We mould small plastic parts, run a small turning shop and want a product of our own for the toy and hobby chains. It is a toy camera quadcopter drone, sold as a complete set with its hand-held transmitter to beginners of 14 and over, for flying indoors and in gardens in calm air.

1. Volume is 100,000 sets a year. Factory cost should not exceed 16 US dollars a set.
2. It flies for 6 minutes on one charge.
3. It films 1280 x 720 video to a microSD card (15 x 11 x 1 mm) that comes out by hand.
4. Flying mass, with camera and battery, is at most 150 g.
5. The aircraft fits a shelf box 350 mm square, ready to fly.
6. A bump into a wall at 1 m/s, taken at one corner, must not push anything into a propeller.
7. When it stands on the ground, the camera is at least 15 mm up, for short grass.
8. The customer takes the battery out by hand and charges it from a USB-A port within 2 hours.
9. The customer can change a broken propeller with a small screwdriver. The set includes the screwdriver and a spare.
10. The propellers stop by themselves within half a second if one is blocked, and also if the radio link is lost.
11. The pilot can tell nose from tail at dusk.
12. The transmitter has two thumb sticks and trims, and works out to 25 m. It runs for 10 hours on household cells, which must not come out without a tool.
13. Our presses take mouldings up to 250 mm square. Assembly is by hand with electric screwdrivers, and the aircraft's final line has no soldering.

## Design

**1. What 6 minutes and 150 g ask of each rotor**

The set is budgeted at 255 g: 115 g for the aircraft, 125 g for the transmitter and 15 g for loose items. Adding up the pieces gives an aircraft nearer 132 g, a transmitter nearer 165 g and loose items nearer 20 g, so I size the lift for 132 g. Hover takes 0.132 x 9.81 / 4 = 0.32 N a rotor. I want about 1.4 times the weight at full throttle, which is 0.45 N each.

**2. Large, slow propellers**

Ideal hover power falls as the propeller grows. At 130 mm across it is 0.32^1.5 / √(2 x 1.2 x 0.0133) = 1.0 W a rotor. At 65 mm it would be 2.0 W, and the flight time would roughly halve. I take 130 mm.

The rotor axes stand on a 155 mm square, which leaves 25 mm between neighbouring tips. With guards the span is 155 + 2 x 78.3 = 312 mm.

**3. Geared brushed motors, because of the cost aim**

Brushless motors would last longer, but each needs a three-phase controller. An 8 x 20 mm coreless brushed motor needs one MOSFET, and a second to brake it. The price decides for brushed.

Direct drive fails. The rotor needs an estimated 3.6 mN m in hover, and the motor gives 4.5 / 5.82 = 0.77 mN m continuously. One spur stage of 11 to 64 teeth, module 0.3, gives 5.82:1.

| At the rotor | Needed | Available |
|---|---|---|
| Hover, 5,350 rpm | 3.6 mN m | 4.5 continuous |
| Full throttle, 6,300 rpm | 5 mN m | 7 peak |

Full throttle is therefore for short climbs only.

**4. One holder fixes the gear centres**

The mesh has 0.11 mm of backlash at 11.25 mm centres. If the motor sat in one shell and the shaft in the other, the joint between the shells would eat that up. A single nylon moulding holds the motor and both shaft bushes instead. It sits on two spigots and two ledges and is trapped between the shells.

The shaft is a 2.96 mm steel tube in 3 mm sintered bronze bushes. The tooth load is 5 / 9.6 = 0.52 N, and even at peak torque the lower bush carries under 1 N. At 1 m/s that is 1 / (3 x 3) x 1 = 0.11 N/mm² x m/s; sintered bronze takes about 1.8. The gears are acetal and open below. That saves covers, but lets grit in.

**5. Guards that a 250 mm press can make**

Guards moulded with the body would make a 312 mm piece. The body alone is 182 mm square, so the four guards are separate. Each plugs into a slot at the arm's end and takes two screws.

They are polypropylene, which bends and comes back. Three spokes carry the rim. They are 2.2 mm wide seen from above, to block little air, and 5 mm deep at the root, where a bump bends them.

At its spokes the rim has about 10 mm to go before it meets a blade, and its hooked ends almost 8 mm. I estimate 6 N for the rim's travel, which absorbs ½ x 6 x 0.010 = 0.030 J. At 132 g that is a bump at 0.7 m/s, and less near the hooks, short of the 1 m/s asked. Heavier spokes would cost mass, for which the flight time has only 0.3 minutes to give, but the shortfall can't stand. For release, the guards must be stiffened until they absorb a bump at 1 m/s with the full 150 g allowed, ½ x 0.150 x 1² = 0.075 J, before the rim meets a blade. That takes 2 x 0.075 / 0.010 = 15 N at the spokes and 2 x 0.075 / 0.008 = 19 N at the hooks. Deeper spokes alone don't settle it: the rim's free ends beyond the outer spokes bend too, and a push on the rim, 22 mm above the spokes' roots, also lifts the spokes toward the blades. Spokes and rim have to be worked out together and tried against a wall. The four guards may gain about 4 g in all, since 6 minutes carry 132 x (6.3 / 6)^0.67 = 136 g.

**6. Battery and camera share the belly**

The 25 x 42 x 7.5 mm lithium cell lies in a bay under the flight board, below a moulded roof. At 14 W, and using 80% of the charge, it lasts 0.5 x 3.7 x 0.8 / 14 = 0.106 h, or 6.3 minutes. Full throttle takes 5.5 A, and speeding up at most 4 x 1.8 + 0.3 = 7.5 A. The cell allows 25 x 0.5 = 12.5 A and its plug 9 A.

A single cell charges from a USB lead with a 4.2 V charger in it, at 0.5 A. Two in series would need a step-up charger.

The body is 65 mm across its waist and the door takes 28 x 47 mm of the belly. No useful place is left beside it for a 24 x 36 mm camera, so the camera hangs on the door and swings with it. Its lead has a loop for this. The hinge is in front and the latch behind, worked by one finger.

Two nylon skids put the shells' seam 55 mm above the ground. The camera's underside is then 55 - 33.9 = 21 mm up.

**7. Plugs in place of solder**

Each motor and each light strip has its own keyed plug on the flight board, and the camera lead has one at each end. The cell's in-line plug is mated outside the bay and laid in behind the cell.

The board measures each motor's current and limits it to 1.8 A. A rotor held at that limit for 0.2 s counts as blocked, and all four motors lose their current. Loss of signal cuts it too. Light strips shine through reddish lenses in front and green ones behind.

**8. A transmitter on four AAA cells**

It draws 30 mA. An alkaline AAA cell of about 1,000 mAh gives some 33 hours, so AA cells would only add weight. Two captive screws hold the cell cover.

The sticks are bought two-axis units, with a brake on the throttle and springs on the other axes. Moulded domes close their wells. With a stick in a corner, a slit of 2 to 3 mm remains.

**Making 100,000 sets**

- **Injection moulding** suits nearly every structural piece at this volume. Most bosses and ribs have 0.7° of draft.
- **ABS:** body shells (0.9 mm walls), door, camera case and transmitter.
- **Polypropylene:** propellers and guards, which get hit.
- **Nylon:** motor holders and skids.
- **Acetal:** pinions and wheels.
- **Polystyrene:** tinted lenses.
- **Turning:** rotor shafts, from drawn tube, then cross-drilled and ground.
- **Boards:** FR4, with sockets, switches and fixed leads soldered before they reach the final line.
- **Bought:** motors, bushes, cells, camera module, card, plugs, sockets, switches, pilot lamp, stick units, contacts, hinge pin, charging lead, card reader, screwdriver and 54 tapping screws.

**Assembly**

1. Press the bushes into the holders, the pinions onto the motors and the shafts into the wheels. Push the motors into their cups and pass the shafts up through the bushes.
2. Glue lenses and light strips into the lower shell.
3. Seat the four drives, with the same motor hand on each diagonal.
4. Screw down the flight board, plug in motors and lights, and press the motor wires into their guides.
5. Hang the door with its camera, press in the hinge pin and plug in the camera lead.
6. Close the upper shell with 16 screws from below.
7. Fit the guards, then the propellers, matching hand to rotation, then the skids.
8. Slide in the cell through the open door, mate its plug and lay it in.
9. Build the transmitter: keys, board, back, cells, cover and stick grips.

**Service**

- One cross screw releases a propeller. Its shaft and gear wheel then drop out below unless a finger holds them.
- The cell comes out through the door without tools.
- For a motor or its pinion, the propellers, the guards, the skids and the 16 shell screws come off before the body opens.

**Check against the brief**

1. Cost: not costed, so 16 dollars isn't shown; the set has to be priced before release. Brushed motors, without three-phase controllers, and moulded structure serve it.
2. Flight of 6 minutes: 6.3 by calculation with the present guards, to be tested with the stiffened, heavier ones. At 150 g it would fall to about 5.
3. Video and card: met by the chosen module, 1280 x 720 with a push-push microSD socket. The card stands in a finger hollow.
4. Mass of 150 g: about 132 g estimated, above my own 115 g budget; to be weighed.
5. Box of 350 mm: met, 312 mm.
6. Bump at 1 m/s: missed, 0.7 m/s at most by estimate.
7. Camera height of 15 mm: met, 21 mm.
8. Battery out by hand: met. Charging in 2 hours: to be tested; 0.5 Ah at 0.5 A takes 1 hour plus the taper.
9. Propeller change: met, one screw, with the screwdriver in the set. A single spare would fit only two of the four rotors, so the set has one anticlockwise and one clockwise, at the cost of one more moulding.
10. Stop when blocked: missed by estimate. The current is cut after 0.2 s, but a propeller of about 1.9 x 10⁻⁶ kg m² runs on: after 1.9 x 10⁻⁶ x 560 / 0.0036 = 0.3 s it still has about half its speed. The flight board must brake the motors, with a second MOSFET across each, also on loss of signal; both stops are then to be tested.
11. Nose from tail: told by lens colour; not shown until visibility at dusk is tested.
12. Sticks and trims: met, two sticks and four trim keys. Range of 25 m: to be tested. Running time of 10 hours: met by calculation, about 33 hours. Tool for the cells: met.
13. Press size: met, the largest moulding is 182 mm square. No soldering on the aircraft's final line: met.

The weak spots still open are the open gears, the slit at the sticks and full throttle above the motors' continuous rating. The gears need covers, the stick wells narrower round openings that keep the sticks out of the corners, and the flight board a time limit on full throttle, set by a motor heating test. I accept none of these, nor the guards' stiffness or the missing motor brakes. The model lacks these changes and still has the guards before stiffening.

design.py (build123d, millimetres) builds the pieces and their assembly, and ends with product, the parts list, where each made piece names the folder of its shop programs. Its other words: bodies: what moves as one, the first standing still; joins: how the copies of a body hold; joints: a tree, each at 0 in the pose drawn; after: joints that move first; holds_by: the pair that keeps a setting, or hand, or load; lifted: off the floor for this move; stops: copies that meet at the end of a range; couples: gears, screws, belts and cables; cables: drawn only; order: each copy with the way it comes from, and how far; show: about six seconds of the product at work; beside: lies by the product; limbs: a latch, tab or flap that bends as part of its piece; yearly: how many are made in a year; spec: the ratings, loads, sizes and flows of such a product; turn: leaves its place by turning; drives: what moves each axis; tools: tool points with their payload; balances: it walks, flies, swims or balances. Part 1 of 3:

FILE: design.py
"""Toy camera quadcopter, 31 cm over its guards, with its transmitter. The nose points to +y."""
import math
from functools import cache

from build123d import *


# ---- Layout. Heights count from the seam of the shells; u runs along an arm and v across it.
SEAM = 55  # the seam above the floor
ROTOR_PITCH = 155
REACH = ROTOR_PITCH / math.sqrt(2)
ARMS = {"front right": 45, "front left": 135, "rear left": 225, "rear right": 315}
BLADE_ANGLES = (62, 118, 37, 115)
WALL, COVER_WALL = 0.9, 1.1
DRAFT = 0.7
SLOPE = math.tan(math.radians(DRAFT))

# ---- Skin. Each row is a rib from the spine to the rim: spine u, rim u, rim v, crown, belly, fullness above and below.
WAIST = 32.5
POD_R = 13.5
SKIN = [
    (0, WAIST / math.sqrt(2), WAIST / math.sqrt(2), 17, 19, 3, 4.5),
    (14, 31, 17, 16.6, 19, 2.8, 4.2),
    (30, 41, 13.5, 15, 18.2, 2.5, 3.6),
    (47, 52, 11.7, 12, 15.2, 2.3, 3.2),
    (63, 65, 10.3, 9.3, 11.8, 2.3, 3.2),
    (77, 78, 9.3, 8, 9.3, 2.3, 3.2),
    (87, 87, 9.1, 10.5, 8.4, 2.3, 3.2),
    (95, 95, 10.3, 14.2, 8.6, 2.4, 3.2),
    (102, 102, 12.4, 15.2, 9.3, 2.5, 3.2),
    (REACH, REACH, POD_R, 15.3, 9.5, 2.5, 3.2),
]
SKIN_LEVELS = 16
SKIN_LEAN = 0.05  # draft at the seam
GILLS = [(38.8, 14.1), (41.4, 13.4), (44, 12.9), (46.6, 12.5)]  # where each gill meets the rim
GILL_W, GILL_L, GILL_SLANT = 1.2, 3.6, 12
GILL_FLOOR = 5.5
VENTS = [(46.5, 7.6, 6.5), (49.7, 7.8, 5.5), (52.9, 7.9, 4.5), (56.1, 8, 3.2)]  # u, v, length
VENT_W, VENT_SLANT = 1.3, 30
RIB_T, RIB_DEPTH, LIP_H = 0.7, 2.8, 1.2
WAIST_POST, WAIST_POST_D = 30, 2
GATE_POST, GATE_POST_D = (SKIN[3][1], SKIN[3][2] - RIB_DEPTH - 0.3), 1.8  # on the edge of a rib in each arm of the upper shell
WIRE_D, WIRE_GUIDES = 0.8, [(50, -5, 3.6), (86.8, -1, 2.4)]  # the guides along an arm: u, top, depth of the slot
LEAD_IN = 0.3

# ---- Tapping screws, 1.4 mm
SCREW_D, SCREW_HEAD, SCREW_HEAD_H = 1.4, 2.7, 1.16
PILOT, CLEAR, COUNTERBORE = 1.1, 1.6, 3
BOSS, BOSS_WIDE = 3.4, 4.8
ARM_SCREWS = [(64, 7.3), (91, 5.7)]
ARM_SCREW_SEAT, ARM_PILOT_DEPTHS = -2.4, (5.2, 8.8)
GUARD_SCREW = (2, 8)  # from the rotor's axis

# ---- Drive
MODULE, PINION_TEETH, WHEEL_TEETH, SHIFT = 0.3, 11, 64, 0.35
PINION_BACKLASH, WHEEL_BACKLASH = 0.03, 0.08
RATIO = WHEEL_TEETH / PINION_TEETH
CENTRES = MODULE * (PINION_TEETH + WHEEL_TEETH) / 2
MOTOR_D, MOTOR_L, MOTOR_SHAFT, MOTOR_OUT, MOTOR_NOSE = 8, 20, 1, 5, 3
MOTOR_Z = -9  # its front face
GEAR_FLOOR = 0.6  # in the bores of wheel and pinion; the shafts are pressed in until they stop on it
PINION_W, PINION_BORE, PINION_Z = 4.3, 0.95, MOTOR_Z - MOTOR_OUT - GEAR_FLOOR
WHEEL_W, WHEEL_Z, WHEEL_RIM, WHEEL_WEB, WHEEL_HUB, WHEEL_SPOKES, WHEEL_SPOKE_W = 2, -12.9, 8.1, 1, 5.2, 5, 2.2
TUBE_D, TUBE_Z = 6.3, (-8.5, 15)
BUSH_BORE, BUSH_D, BUSH_L, BUSH_FLANGE, BUSH_FLANGE_T = 3, 4.5, 2.5, 5.5, 0.5
END_PLAY = 0.2
SHAFT_D, SHAFT_BORE, SHAFT_L, SHAFT_KNURL, SHAFT_Z = 2.96, 2.2, 35.5, 3, WHEEL_Z + GEAR_FLOOR
HOLDER_T, HOLDER_SPIGOT, HOLDER_BOSS_L, CUP_WALL, CUP_TOP, CUP_LAND = 1, 3, 4.2, 0.8, 1.5, 2.7
HOLDER_REST, HOLDER_REST_W = 11.1, 2  # where the holder's outer arms lie on ledges in the pod, from the rotor's axis
POD_BORE, POD_NOSE, POD_Z, POD_WALL, POD_TAPER = 10.9, 5.3, (-15, -4), 1, 1.2
FOOT_Z, FOOT_W, FOOT_SLOTS = -31, (17, 13.5), [(-17.6, 11), (-22, 10), (-26.4, 8.5)]
FOOT_SLOT_H = 2.6

# ---- Propeller: leading edge at root and tip, trailing edge at shoulder and tip
PROP_R = 65
PROP_Z = 23
PROP_LEAD, PROP_TRAIL, PROP_NECK, PROP_SHOULDER, PROP_TIP_R = (6.3, 4), (-11.8, -6), 5, 12, 3
PROP_T = (1.4, 0.9)
PROP_PITCH, PROP_TWIST_L, PROP_CAMBER = 85, 9, 0.014
PROP_HUB, PROP_SCREW_Z, PROP_LUG = 6.2, 18.5, (-3.3, 5.1)
PROP_GROOVE = (2, 0.6)  # across the hub's foot: width, depth

# ---- Guard
GUARD_R, GUARD_ARC, GUARD_RIM, GUARD_HOOK = 77, 43.5, (2.6, 3.2), 3.4
SPOKE_D, SPOKE_ANGLE = 2.2, 32
SPOKE_KNEE, SPOKE_BEND = (71.5, 8), 7
SPOKE_DEPTHS = (5, 4, 4, SPOKE_D)  # at the root, before and after the knee, and at the rim
TONGUE_T, TONGUE_W, YOKE_T, YOKE_H, YOKE_ARC = 2, 20.6, 2.6, 5.4, 40

# ---- Skid: the line of its channel from one foot to the waist of the runner
SKID_LINE = [(30.2, 30.2, -21.9), (35, 35, -24.2), (40, 39.5, -33), (45, 41.3, -44), (48.5, 37.5, -53.2), (49.3, 29, -55.2), (47.8, 19, -53.4), (44.6, 9, -49.2), (42.6, 0, -47.5)]
SKID_R, SKID_ROOT_R, SKID_WALL, SKID_SEAT, SKID_TAB = 2.2, 3.1, 1.2, -18.6, (30.3, 45, 7, 3.6)
SKID_SCREWS, SKID_PEG_D, SKID_PEG_H, SKID_FOOT_T = (34.3, 41), 2, 1.8, 1.2
SKID_PEG, SKID_BOSS_TOPS = sum(SKID_SCREWS) / 2, (-13.1, -11.5)
SKID_RIBS, SKID_RIB_T = (16, 24, 32), 0.9  # across the channel, at these of its frames

# ---- Arm lights
LENS_U, LENS_Z, LENS_TILT = 69.5, -8.8, 10
LENS_L, LENS_W, LENS_DEPTH, LENS_WALL, LENS_FLANGE = 31, 7.8, 3.4, 0.8, 0.6
STRIP_L, STRIP_W, STRIP_REST, BOARD_T = 28.7, 5.8, 12.4, 0.8

# ---- Battery bay and door
CELL = (25, 42, 7.5)
CELL_Y, CELL_Z = -16.5, -15.6  # rear face, underside
BAY_W, BAY_Y, BAY_TOP = 28, (-27, 20), -6.4
BAY_FRONT, BAY_ROOF, BAY_WINDOW = 26, BAY_TOP - 1, (-23.2, -14.5)  # the leads' slack goes through the windows into the arm roots
CELL_STOP = (14, 2.4)  # the rib on the roof behind the cell: length, height
CELL_PLUG, CELL_GRIP, CELL_PITCH, CELL_WIRE = (6.2, 3.4), 7.5, 2, 1.5  # BT2.0 series: section, length of each half
CELL_PLUG_AT, LEAD_CLAMP = (0, -19.3, -13.2), (-12, -23.4)
DOOR_GAP, DOOR_SWING = 0.25, 90
HINGE_Y, HINGE_Z, HINGE_R, HINGE_W, HINGE_PIN, HINGE_PIN_L = 22.5, -20.7, 2.2, 12, 2, 18
HINGE_KNURL, HEEL_T, HEEL_L = (2.1, 3), 1.6, 3.4
DOOR_STOP = (13.4, -24.6, -15)  # where the shut door bears
DOOR_RIBS, DOOR_SPINE, CAMERA_RESTS = (-12, -2, 8), 4.5, (-9, 11)  # across and along under the cell, and over the camera
LATCH_W, LATCH_T, LATCH_TOP, LATCH_GAP, LATCH_CATCH, LATCH_BARB = 9, 1.2, -7.2, 2.7, -14.3, 0.55
LATCH_TAB, LATCH_STROKE = (12, 2.4), 1.8
LEAD_HOLE = (18.5, 12)

# ---- Flight board
BOARD_W, BOARD_TAIL, BOARD_TAIL_W, BOARD_Z = 38, -30.5, 25, -3
BOARD_SCREW, BOARD_PILOTS, BOARD_PILOT_D = (12.6, 8.5), [(-5.3, 16.4), (9.4, -12)], 1.5
ARM_SOCKET, LIGHT_SOCKET, CAMERA_SOCKET, AERIAL = (15.8, 15.3), (9.6, 16.2), (0, 16), (-7.6, 11)
CELL_PADS = [(-7.2, -22.2), (-7.2, -25)]  # plus, minus
PLUG_PITCH, SOCKET_W, SOCKET_H, PLUG_OUT = 2, 4.5, 6, 2  # PH series
FINE_PITCH, FINE_SCALE = 1.25, 0.72  # PicoBlade series
SWITCH_Y, SWITCH_BODY, SWITCH_LEVER, SWITCH_TRAVEL = -27.3, (8.6, 4.5, 4.4), (2, 4, 1.5), 2

# ---- Camera
CAMERA_W, CAMERA_L, CAMERA_H, CAMERA_Y, CAMERA_Z = 24, 36, 6.4, 0, -27.5
CAMERA_SCREW, CAMERA_BOARD_Z, CAMERA_LENS, CAMERA_LEAD_Y, CAMERA_LEAD_D = (7.1, 2), -1.4, 7, 7.8, 1.3
CAMERA_PILOT_TOP = CAMERA_Z + 5  # above this the door's bosses are cored out
CARD = (11, 15, 1)  # microSD
CARD_SCOOP, CARD_SCOOP_R = 2, 12  # the finger's hollow in the case

# ---- Transmitter: the right half of its outline about the middle of the sticks; heights count from its own seam
TX_OUTLINE = [(16.3, 41), (24.8, 49), (33, 43.5), (52.5, 37.6), (59, 31.5), (68, 2), (68.5, -23), (66, -40), (59, -59.5), (43.5, -60), (32.5, -48), (24, -46.6), (15, -53)]
TX_FRONT = [(0, 0), (5, 0.3), (10, 1.3), (12.8, 2.8), (14, 4.4)]  # height and inset
TX_BACK = [(0, 0), (-8, 0.4), (-16, 1.4), (-21, 2.9), (-23, 4.6)]
TX_WALL, TX_CORNER = 1.5, 2.2
TX_PANEL, TX_PANEL_Z = [(10, 52), (26.5, 14), (31, -16), (24.2, -24.3), (24.2, -62)], 12
TX_STRIP, TX_STRIP_H = [(8, 3), (8, -11), (20.6, -29.5), (17.2, -47.6), (14, -50.2)], 0.8
TX_TONGUE, TX_TONGUE_H = [(5, -3), (5, -9), (9, -14.5), (7.2, -20.5), (7.2, -43), (9.6, -49.8)], 0.5
TX_BEZEL, TX_BEZEL_H = [(0.3, -13.6), (5, -19.5), (5, -34.5), (2.8, -38)], 0.6  # the pointed frame round the slider
TX_BUTTON, TX_BUTTON_D = (13, -47), 4.6  # two moulded studs at the foot of the strip
TX_LABEL, TX_LABEL_Y = (33, 24), 14
TX_STUDS = [(32, 23, -90), (32.5, -41.5, 90)]
TX_GROOVES = [(52.5, -27, 16, 38), (53.5, -33.3, 15, 26), (54, -39.7, 11, 17)]  # x, y, length, angle
STICK_X, WELL_R, WELL_HOLE, DOME_R, STICK_TILT = 36.7, 18, 11.2, 13, 25
STICK_PIVOT, STICK_TOP, STICK_KNOB = 2.6, 23, 9.5
STICK_UNIT, STICK_POST, STICK_SPIGOT, STICK_SHOULDER, STICK_POST_TOP = 13, 4, 3, 9.3, 20
STICK_LEGS, STICK_LEG, LEG_HOLE = (12, 10), 0.8, 1.3  # the frame's four soldered legs: spacing, side, hole
TRIM_KEYS, SHOULDER_KEY = [(40.3, -24.5, 0), (12.8, -33.5, 90)], (43, 31.5, -16.5)
TRIM_L, SHOULDER_L, KEY_W = 19, 13, 5.6
KEY_Z, KEY_H, KEY_T, KEY_ARM, KEY_REACH, KEY_EYE = 8.1, 6.7, 1.2, 11.4, 6.2, 4.4
KEY_PEG, KEY_STUD, KEY_HEAD = 2, 3, 3.8  # the staked pegs: across, proud before staking, head across
KEY_BAR, KEY_BAR_W = [(29.5, -31), (24.2, -24), (16, -15)], 1.8
TACTILE_H, TACTILE_GAP, TACTILE_STROKE = 9.5, 0.3, 0.25  # 6 mm tactile switch
SLIDER_Y, SLIDER, TX_LED_Y = -25, (6, 9), -7.2
SLIDER_T, SLIDER_PLAY = 1.2, 0.25  # the slider's plate, and its play under the panel
SLIDER_Z = TX_PANEL_Z - TX_WALL - SLIDER_PLAY - SLIDER_T
TX_BOARD, TX_BOARD_Z, TX_BOARD_T = [(48, 36.5), (52.5, 28), (52.5, -31), (34, -41), (24, -41), (20, -45.5)], -4.4, 1.6
TX_SCREW_D, TX_PILOT, TX_CLEAR, TX_BOSS = 2.2, 1.7, 2.5, 4.6
TX_CASE_SCREWS, TX_BOARD_SCREWS, TX_SCREW_SEAT = [(57, 12), (53, -49)], [(27, 30), (29.5, -35.5)], -1.8
TX_POST, TX_POST_D = (-9, -12), 2.2
TX_AERIAL, TX_AERIAL_D, TX_AERIAL_CLIP = (-6, 30), 1.1, (6, 35, 6.8)
AAA_D, AAA_L, AAA_PITCH = 10.3, 44.3, 11.2  # IEC R03
BOX_L, BOX_Y, BOX_FLOOR, COVER, COVER_SCREW = 52, -5, -10.4, (56, 62), 27
COVER_SCREW_L, COVER_NECK, COVER_HOLE, NAIL_NOTCH = 10, (1.5, 5.7), 1.8, (12, 6, 2.2)
CONTACT_T, CONTACT_DIMPLE, CONTACT_SLOT, CONTACT_BARB, CONTACT_TAG_W = 1, 1.2, 1.2, 0.6, 2.6
DIVIDER_T, DIVIDER_LIP = 1, 3  # the T-shaped walls between the contact plates
DIVIDERS = {0: (-2, -1, 1, 2), 180: (-2, 0, 2)}  # at each end of the box, in cell pitches from its middle

# ---- The rest of the set, each where it lies beside the aircraft
TX_AT, READER_AT, CHARGER_AT, DRIVER_AT = (-1.5, 151), (-118, 10), (174.5, 47), (159, -62)
SPARE_AT, SPARE_CW_AT, CHARGER_END = (185, -12), (131, 180), (191, -62)
CHARGER_LEAD = [(154, -3, -100), (150, -28, -105), (145, -54, -90), (157, -68, 0), (176, -58, 25)]
READER, READER_CAP, CHARGER_BODY, USB_A = (20, 33, 8), 16, (18, 32, 8), (12, 12, 4.5)

ON_FLOOR = (Align.CENTER, Align.CENTER, Align.MIN)
HANGING = (Align.CENTER, Align.CENTER, Align.MAX)


def both(*spots):
    """The spots and their mirror images across the x axis."""
    return [(u, side * v) for u, v, *_ in spots for side in (1, -1)]


def on_arms(*spots):
    """The places (u, v[, angle]) on all four arms."""
    return Locations(*[Rot(0, 0, arm) * Pos(u, v) * Rot(0, 0, *turn or [0]) for arm in ARMS.values() for u, v, *turn in spots])


def level(z):
    return Plane.XY.offset(z)


def peg(d, start, end, mode=Mode.ADD):
    """A boss or a core pin: d across at height start, widening toward height end."""
    radii = (d / 2, d / 2 + abs(end - start) * SLOPE)
    with Locations((0, 0, min(start, end))):
        Cone(*(radii if end > start else radii[::-1]), abs(end - start), align=ON_FLOOR, mode=mode)


def rod(d, start, end, mode=Mode.ADD):
    with Locations((0, 0, min(start, end))):
        Cylinder(d / 2, abs(end - start), align=ON_FLOOR, mode=mode)


def block(xs, ys, zs, mode=Mode.ADD):
    with Locations((sum(xs) / 2, sum(ys) / 2, sum(zs) / 2)):
        Box(abs(xs[1] - xs[0]), abs(ys[1] - ys[0]), abs(zs[1] - zs[0]), mode=mode)


def wedge(xs, ys, start, end, mode=Mode.ADD):
    """A rib or pocket with draft: xs by ys at height start, widening toward height end."""
    grow = abs(end - start) * SLOPE
    ends = [Pos(sum(xs) / 2, sum(ys) / 2, z) * Wire.make_rect(abs(xs[1] - xs[0]) + 2 * g, abs(ys[1] - ys[0]) + 2 * g) for z, g in ((start, 0), (end, grow))]
    add(Solid.make_loft(ends, True), mode=mode)


def slot(length, width, start, end, mode=Mode.ADD):
    """The same with round ends, along x."""
    grow = 2 * abs(end - start) * SLOPE
    with BuildSketch(level(start), mode=Mode.PRIVATE) as first:
        SlotOverall(length, width)
    with BuildSketch(level(end), mode=Mode.PRIVATE) as last:
        SlotOverall(length + grow, width + grow)
    add(Solid.make_loft([first.sketch.wire(), last.sketch.wire()], True), mode=mode)


def funnel(d, mouth, way, size=LEAD_IN, mode=Mode.SUBTRACT):
    """The lead-in of a hole that runs from the height mouth upward (way 1) or downward."""
    with Locations(Pos(0, 0, mouth) * Rot(90 - 90 * way, 0, 0)):
        Cone(d / 2 + size, d / 2 - 0.1, size + 0.1, align=ON_FLOOR, mode=mode)


def pilot_pin(d, start, end, mode=Mode.ADD):
    """A locating pin that stands upward and ends in a cone."""
    rod(d, start, end - LEAD_IN, mode)
    with Locations((0, 0, end)):
        Cone(d / 2, d / 2 - LEAD_IN, LEAD_IN, align=HANGING, mode=mode)


def wire_guide(gap, height, depth, thick=WALL):
    """A rib across x that reaches down from z = 0; wires are pressed into its slot."""
    with BuildPart(mode=Mode.PRIVATE) as guide:
        wedge((-thick / 2, thick / 2), (-gap / 2 - thick - 0.3, gap / 2 + thick + 0.3), 0, -height)
        with BuildSketch(Plane.YZ):
            Polygon(*[(side * y, z) for side in (1, -1) for y, z in ((gap / 2, -depth), (gap / 2 + depth * SLOPE, -0.5), (gap / 2 + 0.5, 0))[::side]], align=None)
        extrude(amount=thick, both=True, mode=Mode.SUBTRACT)
    return guide.part


# ======== Skin

@cache
def flank(side, wall=0):
    """One side of one arm, from the waist to the rotor's axis; side 1 lies above the seam. With wall: its inner face."""
    contours = []
    for k in range(SKIN_LEVELS + 1):
        c, s = math.cos(k * math.pi / 2 / SKIN_LEVELS), math.sin(k * math.pi / 2 / SKIN_LEVELS)
        points = []
        for j, (spine, u, v, *heights) in enumerate(SKIN):
            high, full = heights[side < 0], heights[2 + (side < 0)]
            before, after = SKIN[abs(j - 1)], SKIN[min(j + 1, len(SKIN) - 1)]
            fall = (after[3 + (side < 0)] - before[3 + (side < 0)]) / (after[0] - before[0]) if j else 0
            r = (abs(c) ** full + s ** full) ** (-1 / full)
            out = r * c * (1 - SKIN_LEAN * r * s)
            point = Vector(spine + (u - spine) * out, v * out, side * (high + fall * (u - spine) * out) * r * s)
            if wall:
                x, y, z = flank(side).normal_at(point) * -side
                x, y = ((x + y) / 2,) * 2 if j == 0 else (x * (j < len(SKIN) - 1), y)
                across = (x * (j > 0), 0) if k == SKIN_LEVELS else (x, y)
                point -= Vector(*across, z * (k > 0)).normalized() * wall
            points.append(point)
        knots = [(row[0] + row[1]) / 2 for row in SKIN]
        turn = -math.pi / 4 * (1 - (k / SKIN_LEVELS) ** 6)
        start = Vector(math.cos(turn), math.sin(turn)) * (points[1] - points[0]).length / (knots[1] - knots[0])
        contours.append(Wire(Edge.make_spline(points, [start, Vector(1, 0, 0)], parameters=knots, scale=False)))
    return Shell.make_loft(contours).face()


@cache
def skin(side, wall=0):
    """The X-shaped body on one side of the seam, or the room inside its wall."""
    half = flank(side, wall)
    nose = Face.revolve(half.edges().sort_by(Axis.X)[-1], -180, Axis((REACH, 0, 0), (0, 0, 1)))
    faces = [face.rotate(Axis.Z, arm) for arm in ARMS.values() for face in (half, half.mirror(Plane.XZ), nose)]
    rim = [edge for face in faces for edge in face.edges() if edge.length > 1 and abs((edge @ 0.5).Z) < 1e-4]
    return Solid(Shell([*faces, Face(Wire(rim))])).fix()


def tied_bosses(spots, d, start, end):
    """Screw bosses on all arms, each joined to the wall beside it."""
    with on_arms(*[(u, v + math.copysign(3, v), 90) for u, v in both(*spots)]):
        slot(d + 6, d, start, end, Mode.SUBTRACT)


def wall_ribs(rows, end):
    with on_arms(*[(u, side * (v - RIB_DEPTH + 4)) for _, u, v, *_ in rows for side in (1, -1)]):
        wedge((-RIB_T / 2, RIB_T / 2), (-4, 4), -0.1 * math.copysign(1, end), end, Mode.SUBTRACT)


def switch_notch():
    half = (SWITCH_LEVER[0] + SWITCH_TRAVEL + 1) / 2
    block((-half, half), (-WAIST - 2, -WAIST + 2), (-(SWITCH_LEVER[2] + 1) / 2, (SWITCH_LEVER[2] + 1) / 2), Mode.SUBTRACT)


@cache
def upper_openings():
    """What the cavity's steel forms in the upper shell: gills, shaft holes and the wells of the guard screws."""
    with BuildPart() as tools:
        with on_arms(*[(u, side * v, side * (90 - GILL_SLANT)) for u, v in GILLS for side in (1, -1)]):
            slot(2 * GILL_L, GILL_W, GILL_FLOOR, 14)
        with on_arms((REACH, 0)):
            rod(TUBE_D + 0.3, 12, 17)
        with on_arms(*both((REACH + GUARD_SCREW[0], GUARD_SCREW[1]))):
            peg(COUNTERBORE, TONGUE_T + 1, 17)
            rod(CLEAR, TONGUE_T, TONGUE_T + 1)
    return tools.part


def make_upper_shell():
    guard_screws = both((REACH + GUARD_SCREW[0], GUARD_SCREW[1]))
    with BuildPart() as room:
        add(skin(1, WALL))
        tied_bosses(ARM_SCREWS, BOSS, -0.1, 16)
        with on_arms(*guard_screws):
            peg(BOSS_WIDE, TONGUE_T, 17, Mode.SUBTRACT)
        with on_arms(*[(u, v + math.copysign(4, v)) for u, v in guard_screws]):
            wedge((-WALL / 2, WALL / 2), (-2, 2), TONGUE_T + 0.5, 14, Mode.SUBTRACT)
        with on_arms(*both((REACH - CENTRES, MOTOR_D - 1))):  # keep each motor down in its cup
            wedge((-WALL / 2, WALL / 2), (-4.2, 4.2), MOTOR_Z + MOTOR_L + 0.25, 16, Mode.SUBTRACT)
        wall_ribs(SKIN[3:4], 14)
        with on_arms(GATE_POST):  # take the gates, whose stubs hang free of the seam
            peg(GATE_POST_D, -0.1, 14, Mode.SUBTRACT)
        with on_arms((REACH, 0)):  # leads the shell onto the shaft tubes
            funnel(TUBE_D + 0.3, TUBE_Z[1] - 1.4, 1, 1, Mode.ADD)
    with BuildPart() as shell:
        add(skin(1))
        add(room.part, mode=Mode.SUBTRACT)
        add(upper_openings(), mode=Mode.SUBTRACT)
        for screw, depth in zip(ARM_SCREWS, ARM_PILOT_DEPTHS):
            with on_arms(*both(screw)):
                peg(PILOT - 0.15, depth, -0.1, Mode.SUBTRACT)
        with on_arms((REACH, 0)):  # the slot that takes the guard's tongue
            block((5, POD_R + 1), (-TONGUE_W / 2 - 0.15, TONGUE_W / 2 + 0.15), (-1, TONGUE_T + 0.1), Mode.SUBTRACT)
        switch_notch()
    return shell.part


def gear_well(wall, bottom):
    """The teardrop round wheel and pinion, narrowing downward."""
    ends = []
    for z in (bottom, POD_Z[1]):
        grow = wall + (z - POD_Z[0]) * math.tan(math.radians(POD_TAPER))
        big, small, lean = POD_BORE - 0.3 + grow, POD_NOSE + grow, math.asin((POD_BORE - 0.3 - POD_NOSE) / CENTRES)
        a, b = Vector(-big * math.sin(lean), big * math.cos(lean), z), Vector(-CENTRES - small * math.sin(lean), small * math.cos(lean), z)
        a2, b2 = Vector(a.X, -a.Y, z), Vector(b.X, -b.Y, z)
        ends.append(Wire([Edge.make_three_point_arc(a2, (big, 0, z), a), Edge.make_line(a, b), Edge.make_three_point_arc(b, (-CENTRES - small, 0, z), b2), Edge.make_line(b2, a2)]))
    return Solid.make_loft(ends, True)


def foot_slots():
    with BuildPart() as slots:
        with BuildSketch(Plane.YZ.offset(5)):
            for z, width in FOOT_SLOTS:
                with Locations((0, z)):
                    SlotOverall(width, FOOT_SLOT_H)
        extrude(amount=POD_R)
    return slots.part


@cache
def gear_pod():
    """The wall round the open gears, drawn down on the outer side into a slotted foot."""
    with BuildPart() as keep:
        with BuildSketch(Plane.YZ) as profile:
            Polygon((-FOOT_W[0] / 2, POD_Z[0] + 1), (-FOOT_W[1] / 2, FOOT_Z), (FOOT_W[1] / 2, FOOT_Z), (FOOT_W[0] / 2, POD_Z[0] + 1), align=None)
            fillet(profile.vertices().group_by(Axis.Y)[0], 5)
        extrude(amount=POD_R + 1)
        block((-20, 15), (-15, 15), (POD_Z[0], 0))
    with BuildPart() as pod:
        add(gear_well(POD_WALL, FOOT_Z - 1))
        add(keep.part, mode=Mode.INTERSECT)
        add(foot_slots(), mode=Mode.SUBTRACT)
    return pod.part


LENS_SEAT = Pos(LENS_U, 0, LENS_Z) * Rot(0, -LENS_TILT, 0)


@cache
def lower_openings():
    """What the cavity's steel forms in the lower shell: bay, vents, windows and screw wells."""
    half = BAY_W / 2
    with BuildPart() as tools:
        wedge((-half + 0.15, half - 0.15), (BAY_Y[0] + 0.15, BAY_Y[1] - 0.15), BAY_ROOF, -21)
        for side in (1, -1):
            wedge((side * (DOOR_STOP[0] - 0.4), side * (half + 1)), (DOOR_STOP[1] - 1, DOOR_STOP[1] + 1), DOOR_STOP[2], BAY_TOP, Mode.SUBTRACT)
        with BuildSketch(Plane.YZ), Locations((CELL_Y - 0.5, BAY_ROOF)):  # the cell's tail slides down this rib and stays in front of it
            Polygon((0, 0.5), (-1.2, 0.5), (-1.1, -CELL_STOP[1]), (-0.6, -CELL_STOP[1]), (-0.1, 1 - CELL_STOP[1]), align=None)
        extrude(amount=CELL_STOP[0] / 2, both=True, mode=Mode.SUBTRACT)
        with Locations(Pos(*LEAD_HOLE) * Rot(0, 0, 90)):
            slot(7, 4, -15, -21)
        for u, v, length in VENTS:
            with on_arms((u, v, 90 + VENT_SLANT), (u, -v, -90 - VENT_SLANT)):
                slot(length, VENT_W, -6, -18)
        with on_arms((LENS_U + 0.15, 0)):
            slot(LENS_L + 0.1, LENS_W + 0.2, -5, -16)
        with on_arms(*both(*ARM_SCREWS)):
            peg(COUNTERBORE, ARM_SCREW_SEAT, -14)
        with on_arms((SKID_PEG, 0)):
            rod(SKID_PEG_D + 0.1, -20, SKID_SEAT + SKID_PEG_H + 0.2)
    return tools.part


def hinge_bore(d):
    with Locations(Pos(0, HINGE_Y, HINGE_Z) * Rot(0, 90, 0)):
        Cylinder(d / 2, HINGE_PIN_L + 2, mode=Mode.SUBTRACT)


def lower_shell_moulding():
    half, (screw_x, screw_y) = BAY_W / 2, BOARD_SCREW
    with BuildPart() as seat:  # the sloping land under a lens
        slot(LENS_L + 2 * WALL + 1, LENS_W + 2 * WALL + 0.2, -5, -17)
        split(bisect_by=Plane(Pos(-LENS_U, 0) * LENS_SEAT), keep=Keep.BOTTOM)
    with BuildPart() as bay:  # roofed under the whole board; the cell's nose lies on a bridge beyond the board's edge
        wedge((-half - WALL + 0.1, half + WALL - 0.1), (BAY_Y[0] + 1, BAY_FRONT + WALL), BAY_TOP, -21)
        wedge((-CELL[0] / 2 - 0.5, CELL[0] / 2 + 0.5), (BAY_Y[1] - 0.3, BAY_FRONT), CELL_Z, 0, Mode.SUBTRACT)
        for side in (1, -1):
            wedge((side * (half - 0.2), side * (half + 2)), BAY_WINDOW, -21, 0, Mode.SUBTRACT)
        block((-LATCH_W / 2 - 0.5, LATCH_W / 2 + 0.5), (BAY_Y[0], LATCH_ROOT + 0.8), (BAY_ROOF - 0.5, 0), Mode.SUBTRACT)
        with GridLocations(2 * screw_x, 2 * screw_y, 2, 2):
            peg(BOSS, BOARD_Z, BAY_TOP)
        with Locations(*BOARD_PILOTS):
            peg(BOARD_PILOT_D + 0.6, BOARD_Z, BAY_TOP)
            pilot_pin(BOARD_PILOT_D - 0.1, BOARD_Z, BOARD_Z + BOARD_T + 0.6)
        with Locations((*LEAD_CLAMP, BOARD_Z)):  # grips the board's supply lead; the board shuts its slot
            add(wire_guide(2 * CELL_WIRE - 0.2, BOARD_Z - BAY_TOP, CELL_WIRE + 0.9))
        block((-LATCH_W / 2 - 1, LATCH_W / 2 + 1), (BAY_Y[0] - 3, BAY_Y[0] + 1), (-21, LATCH_CATCH))
    with BuildPart() as lip:
        with BuildSketch(Plane.YZ):
            reach = RIB_DEPTH - WALL - 0.4
            Polygon((0, 0), (reach, 0), (reach, LIP_H / 2), (reach - LIP_H / 2, LIP_H), (0, LIP_H), align=None)
        extrude(amount=RIB_T / 2, both=True)
    with BuildPart() as room:
        add(skin(-1, WALL))
        add(bay.part, mode=Mode.SUBTRACT)
        tied_bosses(ARM_SCREWS[:1], BOSS_WIDE - 0.2, 0.1, -16)
        tied_bosses(ARM_SCREWS[1:], BOSS_WIDE - 0.2, -HOLDER_T, -16)
        with on_arms(*both(ARM_SCREWS[1])):
            pilot_pin(HOLDER_SPIGOT, -HOLDER_T, 0, Mode.SUBTRACT)
        with on_arms(*[(REACH, 0, side * HOLDER_ARM) for side in (1, -1)]):
            wedge((HOLDER_REST, POD_R), (-WALL / 2, WALL / 2), -HOLDER_T, POD_Z[1] - 4, Mode.SUBTRACT)
        for u, top, depth in WIRE_GUIDES:
            with on_arms((u, 0)):
                add(Pos(0, 0, top) * wire_guide(2 * WIRE_D - 0.1, 11, depth), mode=Mode.SUBTRACT)
        with on_arms((LENS_U + 0.15, 0)):
            add(seat.part, mode=Mode.SUBTRACT)
        for u, top in zip(SKID_SCREWS, SKID_BOSS_TOPS):
            with on_arms((u, 0)):
                peg(BOSS, top, -20, Mode.SUBTRACT)
        with on_arms((0, 0)):  # ribs tie the skid's bosses to each other and to both walls of the arm
            wedge(SKID_SCREWS, (-RIB_T / 2, RIB_T / 2), SKID_BOSS_TOPS[0] - 0.3, -20, Mode.SUBTRACT)
            wedge((SKID_SCREWS[1] - RIB_T / 2, SKID_SCREWS[1] + RIB_T / 2), (-SKIN[2][2], SKIN[2][2]), SKID_BOSS_TOPS[1] - 0.3, -20, Mode.SUBTRACT)
        ribs = [SKIN[1], SKIN[2], SKIN[5]]
        wall_ribs(ribs, -19)
        with PolarLocations(WAIST_POST + 3, 2):
            slot(WAIST_POST_D + 6, WAIST_POST_D, 0.1, -19, Mode.SUBTRACT)
    with BuildPart() as shell:
        add(skin(-1))
        with on_arms((REACH, 0)):
            add(gear_pod())
        with on_arms((SKID_PEG, 0)):  # a pad above the whole of each skid foot
            slot(SKID_TAB[1] - SKID_TAB[0] - 0.4, SKID_TAB[2] - 0.4, SKID_SEAT, -14)
        with BuildSketch(Plane.YZ.offset(HINGE_W / 2 + 0.2)) as lug:
            with Locations((HINGE_Y, HINGE_Z)):
                Circle(HINGE_R)
                Rectangle(2 * HINGE_R, 3, align=(Align.CENTER, Align.MIN))
        lug_w = (HINGE_PIN_L - HINGE_W) / 2 - 0.2
        add(mirror(extrude(lug.sketch, amount=lug_w), Plane.YZ, mode=Mode.PRIVATE))
        wedge((-4, 4), (HINGE_Y + HINGE_R + 0.2, HINGE_Y + HEEL_L + 0.4), HINGE_Z + HEEL_T / 2, -16.2)  # the open door's stop
        add(room.part, mode=Mode.SUBTRACT)
        with on_arms((REACH, 0)):
            add(gear_well(0, FOOT_Z - 2), mode=Mode.SUBTRACT)
        add(lower_openings(), mode=Mode.SUBTRACT)
        with on_arms(*[(u, side * (v - RIB_DEPTH)) + (90 - side * 90,) for _, u, v, *_ in ribs for side in (1, -1)]):  # lips that locate the upper shell
            add(lip.part)
        with PolarLocations(WAIST_POST, 2):
            rod(WAIST_POST_D - 0.1, 0, LIP_H)
        with on_arms(*both(*ARM_SCREWS)):
            rod(CLEAR, ARM_SCREW_SEAT, 1, Mode.SUBTRACT)
        with on_arms(*[(u, 0) for u in SKID_SCREWS]):
            rod(PILOT, -20, -10, Mode.SUBTRACT)
        with GridLocations(2 * screw_x, 2 * screw_y, 2, 2):
            rod(PILOT, BAY_TOP - 1.2, 0, Mode.SUBTRACT)
        switch_notch()
    return shell.part


def make_lower_shell():
    with BuildPart() as shell:
        add(lower_shell_moulding())
        hinge_bore(HINGE_PIN)
    return shell.part


LATCH_BACK = BAY_Y[0] + 0.35  # the rear face of the latch's free leg
LATCH_ROOT = LATCH_BACK + 2 * LATCH_T + LATCH_GAP
LATCH_KNEE, LATCH_PEAK = LATCH_CATCH + 1.8, LATCH_BACK + 1.7  # the free leg leans forward, inside the circle that the door swings on


def latch_sides():
    wedge((-LATCH_W / 2 + 0.2, LATCH_W / 2 - 0.2), (BAY_Y[0] - 2, LATCH_ROOT + 2), LATCH_TOP + 0.5, -22, Mode.INTERSECT)


def make_battery_door():
    """Cut from the belly's skin, with a U-shaped latch, a hinge knuckle and the camera's bosses."""
    half = BAY_W / 2 - DOOR_GAP - 0.05
    with BuildPart() as latch:
        with BuildSketch(Plane.YZ):
            with BuildLine():
                Polyline((LATCH_ROOT + 0.15, -17.9), (LATCH_ROOT, LATCH_TOP), (LATCH_PEAK, LATCH_TOP), (LATCH_BACK + 0.3, LATCH_KNEE), (BAY_Y[0] - LATCH_BARB, LATCH_CATCH + 0.65),
                         (BAY_Y[0] - LATCH_BARB, LATCH_CATCH + 0.3), (LATCH_BACK, LATCH_CATCH + 0.05), (LATCH_BACK + 0.05, -18.6), (LATCH_BACK + LATCH_T, -18.6),
                         (LATCH_BACK + LATCH_T + 0.3, LATCH_KNEE), (LATCH_PEAK + LATCH_T - 0.2, LATCH_TOP - LATCH_T), (LATCH_ROOT - LATCH_T, LATCH_TOP - LATCH_T), (LATCH_ROOT - LATCH_T + 0.15, -17.9), close=True)
            make_face()
        extrude(amount=LATCH_W / 2, both=True)
        latch_sides()
        block((-LATCH_TAB[0] / 2, LATCH_TAB[0] / 2), (LATCH_BACK + 0.02, LATCH_BACK + LATCH_T), (-18.6, -18.6 + LATCH_TAB[1]))  # the finger's tab, whose wings stop on the door
    with BuildPart() as door:
        add(skin(-1))
        block((-half, half), (BAY_Y[0] + DOOR_GAP + 0.1, BAY_Y[1] - DOOR_GAP), (-21, -12), Mode.INTERSECT)
        add(skin(-1, COVER_WALL), mode=Mode.SUBTRACT)
        block((-LATCH_W / 2 - 0.3, LATCH_W / 2 + 0.3), (BAY_Y[0], LATCH_ROOT - LATCH_T + 0.2), (-21, -12), Mode.SUBTRACT)
        block((-LATCH_TAB[0] / 2 - 0.5, LATCH_TAB[0] / 2 + 0.5), (BAY_Y[0], LATCH_BACK + LATCH_T + LATCH_STROKE), (-21, -12), Mode.SUBTRACT)
        add(latch.part)
        with BuildSketch(Plane.YZ):
            with Locations((HINGE_Y, HINGE_Z)):
                Circle(HINGE_R)
                Rectangle(HEEL_T, HEEL_L, align=(Align.CENTER, Align.MAX))
            Polygon((BAY_Y[1] - 7, -18.5), (BAY_Y[1] - 0.8, HINGE_Z - 0.8), (HINGE_Y, HINGE_Z - 0.8), (HINGE_Y, HINGE_Z + 1.2), (BAY_Y[1] - DOOR_GAP, HINGE_Z + 1.2), (BAY_Y[1] - DOOR_GAP, -18.1), align=None)
        extrude(amount=HINGE_W / 2, both=True)
        hinge_bore(HINGE_PIN + 0.2)
        for y in DOOR_RIBS:
            block((-half + 1.5, half - 1.5), (y - 0.5, y + 0.5), (-18.4, CELL_Z))
        for side in (1, -1):  # carry a push on the open door to its hinge
            block((side * (DOOR_SPINE - 0.5), side * (DOOR_SPINE + 0.5)), (DOOR_RIBS[0], BAY_Y[1] - 1.5), (-18.2, CELL_Z))
        for y in CAMERA_RESTS:
            block((-5, 5), (CAMERA_Y + y - 0.5, CAMERA_Y + y + 0.5), (CAMERA_Z + CAMERA_H + 0.05, -18.4))
        for side in (1, -1):
            block((side * (half - 1.1), side * (half - 0.1)), (DOOR_STOP[1] - 0.9, DOOR_STOP[1] + 0.9), (-17.3, DOOR_STOP[2]))
        with Locations(*[(side * CAMERA_SCREW[0], CAMERA_Y + CAMERA_SCREW[1]) for side in (1, -1)]):
            peg(BOSS, CAMERA_Z + CAMERA_BOARD_Z + BOARD_T + WALL, -18.6)
            rod(PILOT, CAMERA_Z - 1, -17, Mode.SUBTRACT)
            peg(CLEAR, CAMERA_PILOT_TOP, -17, Mode.SUBTRACT)
    return door.part


# ======== Drive

def teeth(count, shift, backlash):
    """An involute spur outline with one tooth on +x."""
    pitch = MODULE * count / 2
    base, tip, root = pitch * math.cos(math.radians(20)), pitch + MODULE * (1 + shift), pitch - MODULE * (1.25 - shift)
    involute = lambda r: math.tan(a := math.acos(min(base / r, 1))) - a
    thick = MODULE * (math.pi / 2 + 2 * shift * math.tan(math.radians(20))) - backlash
    half = lambda r: thick / 2 / pitch + involute(pitch) - involute(r)
    edges = []
    for k in range(count):
        at = lambda r, side, step=0: Vector(r, 0).rotate(Axis.Z, math.degrees(2 * math.pi * (k + step) / count + side * half(r)))
        middle = (root + tip) / 2
        edges += [Edge.make_three_point_arc(at(root, -1), at(middle, -1), at(tip, -1)), Edge.make_line(at(tip, -1), at(tip, 1)),
                  Edge.make_three_point_arc(at(tip, 1), at(middle, 1), at(root, 1)), Edge.make_line(at(root, 1), at(root, -1, 1))]
    return Face(Wire(edges))


WHEEL_HUB_H = TUBE_Z[0] - BUSH_FLANGE_T - END_PLAY - WHEEL_Z
KNURL_L = WHEEL_HUB_H - GEAR_FLOOR


def make_gear_wheel():
    with BuildPart() as wheel:
        extrude(teeth(WHEEL_TEETH, -SHIFT, WHEEL_BACKLASH), WHEEL_W, dir=(0, 0, 1))
        rod(2 * WHEEL_RIM, WHEEL_WEB, WHEEL_W, Mode.SUBTRACT)
        with BuildSketch() as windows:
            Circle(WHEEL_RIM - 0.6)
            Circle(WHEEL_HUB / 2 + 0.7, mode=Mode.SUBTRACT)
            with PolarLocations(WHEEL_RIM / 2, WHEEL_SPOKES):
                Rectangle(WHEEL_RIM, WHEEL_SPOKE_W, mode=Mode.SUBTRACT)
            fillet(windows.vertices(), 0.6)
        extrude(amount=WHEEL_W, mode=Mode.SUBTRACT)
        peg(WHEEL_HUB, WHEEL_HUB_H, 0.5)
        rod(SHAFT_KNURL - 0.1, GEAR_FLOOR, WHEEL_HUB_H, Mode.SUBTRACT)
        rod(SHAFT_BORE - 0.4, 0, GEAR_FLOOR, Mode.SUBTRACT)
        chamfer(wheel.edges().group_by(Axis.Z)[-1].sort_by(SortBy.RADIUS)[0], 0.3)
    return wheel.part


def make_pinion():
    with BuildPart() as pinion:
        extrude(teeth(PINION_TEETH, SHIFT, PINION_BACKLASH), PINION_W, dir=(0, 0, 1))
        rod(PINION_BORE, GEAR_FLOOR, PINION_W, Mode.SUBTRACT)
        chamfer(pinion.edges().group_by(Axis.Z)[-1].sort_by(SortBy.LENGTH)[-1], 0.15)
    return pinion.part


def make_rotor_shaft():
    """A steel tube; its open end shows in the propeller's hub, and its knurled foot carries the wheel."""
    with BuildPart() as shaft:
        rod(SHAFT_D, 0, SHAFT_L)
        rod(SHAFT_KNURL, 0, KNURL_L)
        ends = shaft.edges().filter_by(GeomType.CIRCLE).sort_by(Axis.Z)
        chamfer([ends[0], ends[-1]], 0.15)
        rod(SHAFT_BORE, 0, SHAFT_L, Mode.SUBTRACT)
        with Locations(Pos(0, 0, PROP_SCREW_Z - SHAFT_Z) * Rot(90, 0, 0)):
            Cylinder(CLEAR / 2, 2 * SHAFT_D, mode=Mode.SUBTRACT)
    return shaft.part


def make_bush():
    """Oil-soaked sintered bronze; the flange lies under z = 0."""
    with BuildPart() as bush:
        rod(BUSH_FLANGE, -BUSH_FLANGE_T, 0)
        rod(BUSH_D, 0, BUSH_L)
        chamfer(bush.edges().group_by(Axis.Z)[-1], 0.25)
        rod(BUSH_BORE, -BUSH_FLANGE_T, BUSH_L, Mode.SUBTRACT)
        chamfer(bush.edges().filter_by(GeomType.CIRCLE).group_by(SortBy.RADIUS)[0], 0.15)
    return bush.part


HOLDER_EYE = (ARM_SCREWS[1][0] - REACH, ARM_SCREWS[1][1])
HOLDER_ARM = math.degrees(math.atan2(GUARD_SCREW[1], GUARD_SCREW[0]))
HOLDER_TIP = Vector(HOLDER_REST, 0).rotate(Axis.Z, HOLDER_ARM)


def make_motor_holder():
    """Shaft tube and motor cup on a plate, whose eyes sit on two spigots of the lower shell and whose outer arms lie on its ledges."""
    cup, floor, seat = MOTOR_D + 2 * CUP_WALL, MOTOR_Z - CUP_WALL, BUSH_D - 0.08
    with BuildPart() as holder:
        with BuildSketch(level(-HOLDER_T)):
            Circle(TUBE_D / 2 + 1)
            with Locations((-CENTRES, 0)):
                Circle(cup / 2 + 0.8)
            Rectangle(CENTRES, 5, align=(Align.MAX, Align.CENTER))
            for boss, tip, eye in zip(both(GUARD_SCREW), both(HOLDER_TIP), both(HOLDER_EYE)):
                SlotArc(Edge.make_line(boss, tip), HOLDER_REST_W)
                SlotArc(Edge.make_line((0, 0), boss), BOSS + 0.6)
                SlotArc(Edge.make_line((-CENTRES, 0), eye), HOLDER_SPIGOT + 1.8)
        extrude(amount=HOLDER_T)
        peg(TUBE_D - 0.2, TUBE_Z[1], -HOLDER_T / 2)
        chamfer(holder.edges().group_by(Axis.Z)[-1], LEAD_IN)
        peg(TUBE_D - 0.2, TUBE_Z[0], -HOLDER_T / 2)
        wedge((-CENTRES + 3, -2), (-0.35, 0.35), TUBE_Z[0] + 0.5, -HOLDER_T / 2)
        with Locations((-CENTRES, 0)):
            peg(cup, floor, -HOLDER_T / 2)
            peg(cup + 0.2, CUP_TOP, -HOLDER_T / 2)
            rod(MOTOR_D - 0.1, MOTOR_Z, MOTOR_Z + CUP_LAND, Mode.SUBTRACT)  # the land that grips the can
            peg(MOTOR_D + 0.02, MOTOR_Z + CUP_LAND, CUP_TOP, Mode.SUBTRACT)
            with PolarLocations(MOTOR_D / 2 + 0.3, 3):  # crush ribs carry the grip on above the land
                peg(0.5, CUP_TOP, MOTOR_Z + CUP_LAND)
            rod(5, floor, MOTOR_Z, Mode.SUBTRACT)
            with Locations((0, 0, CUP_TOP)):
                Cone(MOTOR_D / 2 - 0.1, MOTOR_D / 2 + 0.4, 0.5, align=HANGING, mode=Mode.SUBTRACT)
        middle = sum(TUBE_Z) / 2
        for end, way in zip(TUBE_Z, (1, -1)):
            rod(seat, end, end + way * (BUSH_L + 0.3), Mode.SUBTRACT)
            peg(seat - 0.3, middle, end + way * BUSH_L, Mode.SUBTRACT)
            funnel(seat, end, way, LEAD_IN / 2)
        with Locations(*both(GUARD_SCREW)):
            peg(BOSS - 0.2, -HOLDER_BOSS_L, -HOLDER_T / 2)
            rod(PILOT, -HOLDER_BOSS_L, 0, Mode.SUBTRACT)
        with Locations(*both(HOLDER_EYE)):
            rod(HOLDER_SPIGOT + 0.1, -HOLDER_T, 0, Mode.SUBTRACT)
            funnel(HOLDER_SPIGOT + 0.1, -HOLDER_T, 1)
    return holder.part


def make_motor_can():
    with BuildPart() as can:
        rod(MOTOR_D, -MOTOR_L, 0)
        fillet(can.edges().group_by(Axis.Z)[-1], 0.4)
        rod(MOTOR_NOSE, 0, 0.5)
        rod(MOTOR_D - 1, -MOTOR_L, -MOTOR_L + 0.4, Mode.SUBTRACT)  # the brush cap lies inside the rim
        rod(MOTOR_SHAFT + 0.06, -MOTOR_L + 2, 0.5, Mode.SUBTRACT)
    return can.part


def make_motor_shaft():
    with BuildPart() as shaft:
        rod(MOTOR_SHAFT, -MOTOR_L + 3, MOTOR_OUT)
        chamfer(shaft.edges().group_by(Axis.Z)[-1], 0.1)
    return shaft.part


# ======== Propeller

def blade_section(x):
    """Points along the chord at x as (y, height of the camber line, thickness), a little wider than the blade."""
    r, twist = math.hypot(x, PROP_NECK), math.tanh(x / PROP_TWIST_L)
    lead = PROP_LEAD[0] + (PROP_LEAD[1] - PROP_LEAD[0]) * r / PROP_R + 1
    trail = PROP_TRAIL[0] + (PROP_TRAIL[1] - PROP_TRAIL[0]) * (r - PROP_SHOULDER) / (PROP_R - PROP_SHOULDER) - 1.2
    middle, half = twist * (lead + trail) / 2, (lead - trail) / 2
    slope = twist * PROP_PITCH / (2 * math.pi * math.hypot(x, PROP_R / 2))  # a helix that flattens toward the hub
    thick = PROP_T[0] + (PROP_T[1] - PROP_T[0]) * r / PROP_R
    return [(middle + half * f, slope * (middle + half * f) - PROP_CAMBER * (twist * half * f) ** 2, thick * (1 - f ** 2 / 2)) for f in (-1, -0.5, 0, 0.5, 1)]


BLADE_STATIONS = [(PROP_R + 1) * k / 10 for k in range(-10, 11)]
PROP_HUB_Z = TUBE_Z[1] + BUSH_FLANGE_T + END_PLAY - PROP_Z
PROP_CROSS = Pos(0, 0, PROP_SCREW_Z - PROP_Z) * Rot(-90, 0, 0)


@cache
def make_propeller_ccw():
    sections = []
    for x in BLADE_STATIONS:
        top, under = ([Vector(x, y, z + side * t / 2) for y, z, t in blade_section(x)] for side in (1, -1))
        sections.append(Wire([Edge.make_spline(top), Edge.make_line(top[-1], under[-1]), Edge.make_spline(under[::-1]), Edge.make_line(under[0], top[0])]))
    blade = [(PROP_NECK, -PROP_LEAD[0]), (PROP_SHOULDER, PROP_TRAIL[0]), (PROP_R, PROP_TRAIL[1]), (PROP_R, PROP_LEAD[1])]
    with BuildPart() as propeller:
        add(Solid.make_loft(sections))
        with BuildSketch(level(-10)) as plan:
            Polygon(*blade, *[(-x, -y) for x, y in blade], align=None)
            fillet(plan.vertices(), PROP_TIP_R)
        extrude(amount=20, mode=Mode.INTERSECT)
        peg(PROP_HUB, PROP_HUB_Z, 0)
        with BuildSketch(Plane.XZ.offset(-PROP_LUG[1])):  # the lug for the cross screw
            with Locations((0, PROP_SCREW_Z - PROP_Z)):
                Circle(BOSS / 2 - 0.1)
            Polygon((-BOSS / 2 + 0.1, PROP_SCREW_Z - PROP_Z), (BOSS / 2 - 0.1, PROP_SCREW_Z - PROP_Z), (BOSS / 2, 0), (-BOSS / 2, 0), align=None)
        extrude(amount=PROP_LUG[1] - PROP_LUG[0])
        rod(BUSH_BORE, PROP_HUB_Z, 2, Mode.SUBTRACT)
        with Locations((0, 0, PROP_HUB_Z)):
            Cone(BUSH_BORE / 2 + 0.3, BUSH_BORE / 2 - 0.1, 0.4, align=ON_FLOOR, mode=Mode.SUBTRACT)
            Box(PROP_HUB + 1, *PROP_GROOVE, align=ON_FLOOR, mode=Mode.SUBTRACT)  # keeps the gate's stub off the bush
        with Locations(PROP_CROSS):
            rod(CLEAR, PROP_LUG[0] - 1, 0, Mode.SUBTRACT)
            rod(PILOT, 0, PROP_LUG[1] + 1, Mode.SUBTRACT)
    return propeller.part


def make_propeller_cw():
    with BuildPart() as propeller:
        add(make_propeller_ccw())
        mirror(about=Plane.YZ, mode=Mode.REPLACE)
    return propeller.part


# ======== Guard and skid

def spoke_line():
    with BuildLine(Plane.XZ, mode=Mode.PRIVATE) as line:
        FilletPolyline((POD_R + 1.3, TONGUE_T / 2), SPOKE_KNEE, (GUARD_R, PROP_Z), radius=SPOKE_BEND)
    return Wire(line.line.edges())


def guard_spoke():
    """Oval in section: narrow from above, and deep where a bump on the rim bends it."""
    root, knee, riser = spoke_line().order_edges()
    ends = [(root, 0), (root, 1), (riser, 0), (riser, 1)]
    ovals = [Plane(edge @ t, x_dir=Vector(0, 1, 0).cross(edge % t), z_dir=edge % t) * Wire.make_ellipse(depth / 2, SPOKE_D / 2) for (edge, t), depth in zip(ends, SPOKE_DEPTHS)]
    return Solid.make_loft(ovals[:2], True).fuse(Solid.sweep(Face(ovals[1]), knee), Solid.make_loft(ovals[2:], True))

def make_guard():
    """Origin on the rotor's axis at the seam. The tongue plugs into the pod."""
    polar = lambda r, angle: Vector(r, 0).rotate(Axis.Z, angle)
    spoke = guard_spoke()
    with BuildPart() as guard:
        for side in (1, -1):
            end = Plane(polar(GUARD_R, side * GUARD_ARC) + Vector(0, 0, PROP_Z), x_dir=(0, 0, 1), z_dir=polar(1, side * (GUARD_ARC + 90)))
            section = end * Face(Wire.make_ellipse(GUARD_RIM[1] / 2, GUARD_RIM[0] / 2))
            revolve(section, Axis(polar(GUARD_R - GUARD_HOOK, side * GUARD_ARC), (0, 0, side)), 100)  # the hooked end
        revolve(section, Axis.Z, 2 * GUARD_ARC)
        with PolarLocations(0, 3, -SPOKE_ANGLE, 3 * SPOKE_ANGLE):
            add(spoke)
            with Locations((GUARD_R - 0.5, 0)):
                rod(SPOKE_D + 0.3, PROP_Z - 2.6, PROP_Z + 0.4)
        with BuildSketch(level(TONGUE_T / 2)):
            SlotArc(Edge.make_circle(POD_R + 0.2 + YOKE_T / 2, start_angle=-YOKE_ARC, end_angle=YOKE_ARC), YOKE_T)
        extrude(amount=YOKE_H / 2, both=True)
        with BuildSketch():
            Circle(POD_R + 1)
            with Locations((GUARD_SCREW[0] - 2.2, 0)):
                Rectangle(POD_R + 2, TONGUE_W, align=(Align.MIN, Align.CENTER), mode=Mode.INTERSECT)
            SlotOverall(2 * (POD_R - 3.5), 2 * GUARD_SCREW[1] - 4.4, mode=Mode.SUBTRACT)
            with Locations(*both(GUARD_SCREW)):
                Circle(CLEAR / 2, mode=Mode.SUBTRACT)
        extrude(amount=TONGUE_T)
        chamfer(guard.edges().filter_by(Axis.Y).group_by(Axis.X)[0], 0.4)
    return guard.part


def skid_frames():
    """Planes across the skid's channel, each with a level x axis and its y axis upward."""
    line = Edge.make_spline([*SKID_LINE, *[(x, -y, z) for x, y, z in SKID_LINE[-2::-1]]], [Vector(side, 1, 0).normalized() for side in (1, -1)], scale=False)
    return [Plane(line @ (k / 48), x_dir=Vector(0, 0, 1).cross(line % (k / 48)), z_dir=line % (k / 48)) for k in range(49)]


def skid_radius(k):
    """The channel at frame k: stout at the feet and slim along the runner."""
    return SKID_R + (SKID_ROOT_R - SKID_R) * math.sin(math.pi * (k - 24) / 48) ** 2


SKID_FEET = [Rot(0, 0, side * 45) for side in (1, -1)]


def make_skid():
    """A hoop of half-round channel, open downward."""
    near, far, width, height = SKID_TAB
    channels = []
    for k, frame in enumerate(skid_frames()):
        outer, inner = skid_radius(k), skid_radius(k) - SKID_WALL
        channels.append(frame.location * Wire([Edge.make_three_point_arc((outer, 0), (0, outer), (-outer, 0)), Edge.make_line((-outer, 0), (-inner, 0)),
                                               Edge.make_three_point_arc((-inner, 0), (0, inner), (inner, 0)), Edge.make_line((inner, 0), (outer, 0))]))
    with BuildPart() as skid:
        add(Solid.make_loft(channels))
        with Locations(*[foot * Pos((near + far) / 2, 0) for foot in SKID_FEET]):
            slot(far - near, width, SKID_SEAT, SKID_SEAT - height)
            slot(far - near - 2 * SKID_WALL, width - 2 * SKID_WALL, SKID_SEAT - SKID_FOOT_T, SKID_SEAT - height - 0.01, Mode.SUBTRACT)
        with Locations(*[foot * Pos(SKID_PEG, 0) for foot in SKID_FEET]):
            pilot_pin(SKID_PEG_D, SKID_SEAT, SKID_SEAT + SKID_PEG_H)
        with Locations(*[foot * Pos(u, 0) for foot in SKID_FEET for u in SKID_SCREWS]):
            rod(CLEAR, SKID_SEAT - height, SKID_SEAT, Mode.SUBTRACT)
        for k in SKID_RIBS:
            frame = skid_frames()[k]
            with BuildSketch(Plane(frame.origin, x_dir=frame.x_dir, z_dir=frame.x_dir.cross(Vector(0, 0, 1)))):
                Circle(skid_radius(k) - SKID_WALL / 2)
                split(bisect_by=Plane.XZ.offset(-0.2), keep=Keep.BOTTOM)
            extrude(amount=SKID_RIB_T / 2, both=True)
        block((30, 60), (-50, 50), (-SEAM - 1, -SEAM), Mode.SUBTRACT)  # flats to stand on
    return skid.part


# ======== Lights, boards and camera

def make_lens():
    """A tinted trough; the flange stands on z = 0. The light strip drops into its mouth and lies on two ribs."""
    with BuildPart() as hollow:
        slot(LENS_L - 2 * LENS_WALL - 0.3, LENS_W - 2 * LENS_WALL - 0.1, LENS_WALL - LENS_DEPTH, LENS_WALL)
        fillet(hollow.edges().group_by(Axis.Z)[0], 2.4 - LENS_WALL)
        with Locations((0, 0, -LENS_DEPTH)), GridLocations(2 * STRIP_REST, 1, 2, 1):
            Box(LENS_WALL, LENS_W, LENS_DEPTH, align=ON_FLOOR, mode=Mode.SUBTRACT)
    with BuildPart() as lens:
        slot(LENS_L - 0.3, LENS_W - 0.1, -LENS_DEPTH, 0)
        fillet(lens.edges().group_by(Axis.Z)[0], 2.4)
        with BuildSketch():
            SlotOverall(LENS_L + 2 * LENS_FLANGE + 0.8, LENS_W + 2 * LENS_FLANGE)
        extrude(amount=LENS_WALL)
        add(hollow.part, mode=Mode.SUBTRACT)
        chamfer(lens.faces().sort_by(Axis.Z)[-1].inner_wires()[0].edges(), LEAD_IN)
    return lens.part


STRIP_MINUS, STRIP_PLUS = both((2.2 - STRIP_REST, 1))


def make_light_strip():
    """Three LEDs on the top face, which is turned toward the lens."""
    with BuildPart() as strip:
        with BuildSketch():
            SlotOverall(STRIP_L, STRIP_W)
        extrude(amount=BOARD_T)
    return strip.part


def make_flight_board():
    with BuildPart() as board:
        with BuildSketch() as outline:
            Rectangle(BOARD_W, BOARD_W)
            Rectangle(BOARD_TAIL_W, -BOARD_TAIL, align=(Align.CENTER, Align.MAX))
            fillet(outline.vertices(), 1.5)
            with GridLocations(2 * BOARD_SCREW[0], 2 * BOARD_SCREW[1], 2, 2):
                Circle(CLEAR / 2, mode=Mode.SUBTRACT)
            with Locations(*BOARD_PILOTS):
                Circle(BOARD_PILOT_D / 2, mode=Mode.SUBTRACT)
        extrude(amount=BOARD_T)
    return board.part


def make_socket(ways, pitch=PLUG_PITCH, k=1):
    """A shrouded upright header with a key slot; it stands on z = 0."""
    length = (ways - 1) * pitch + 2 * PLUG_PITCH * k
    with BuildPart() as socket:
        Box(length, SOCKET_W * k, SOCKET_H * k, align=ON_FLOOR)
        with Locations((0, 0, 1.5 * k)):
            Box(length - k, (SOCKET_W - 1) * k, SOCKET_H, align=ON_FLOOR, mode=Mode.SUBTRACT)
            with Locations((0, SOCKET_W * k / 2)):
                Box(pitch, 2 * k, SOCKET_H, align=ON_FLOOR, mode=Mode.SUBTRACT)
    return socket.part


def make_plug(ways, pitch=PLUG_PITCH, k=1):
    length = (ways - 1) * pitch + 2 * PLUG_PITCH * k
    with BuildPart() as plug:
        with Locations((0, 0, 1.5 * k)):
            Box(length - k + 0.02, (SOCKET_W - 1) * k + 0.02, (SOCKET_H - 1.5 + PLUG_OUT) * k, align=ON_FLOOR)
            with Locations((0, (SOCKET_W - 1) * k / 2)):
                Box(pitch - 0.2, k, (SOCKET_H - 1.5) * k, align=ON_FLOOR)
    return plug.part


def make_fine_socket(ways):
    return make_socket(ways, FINE_PITCH, FINE_SCALE)
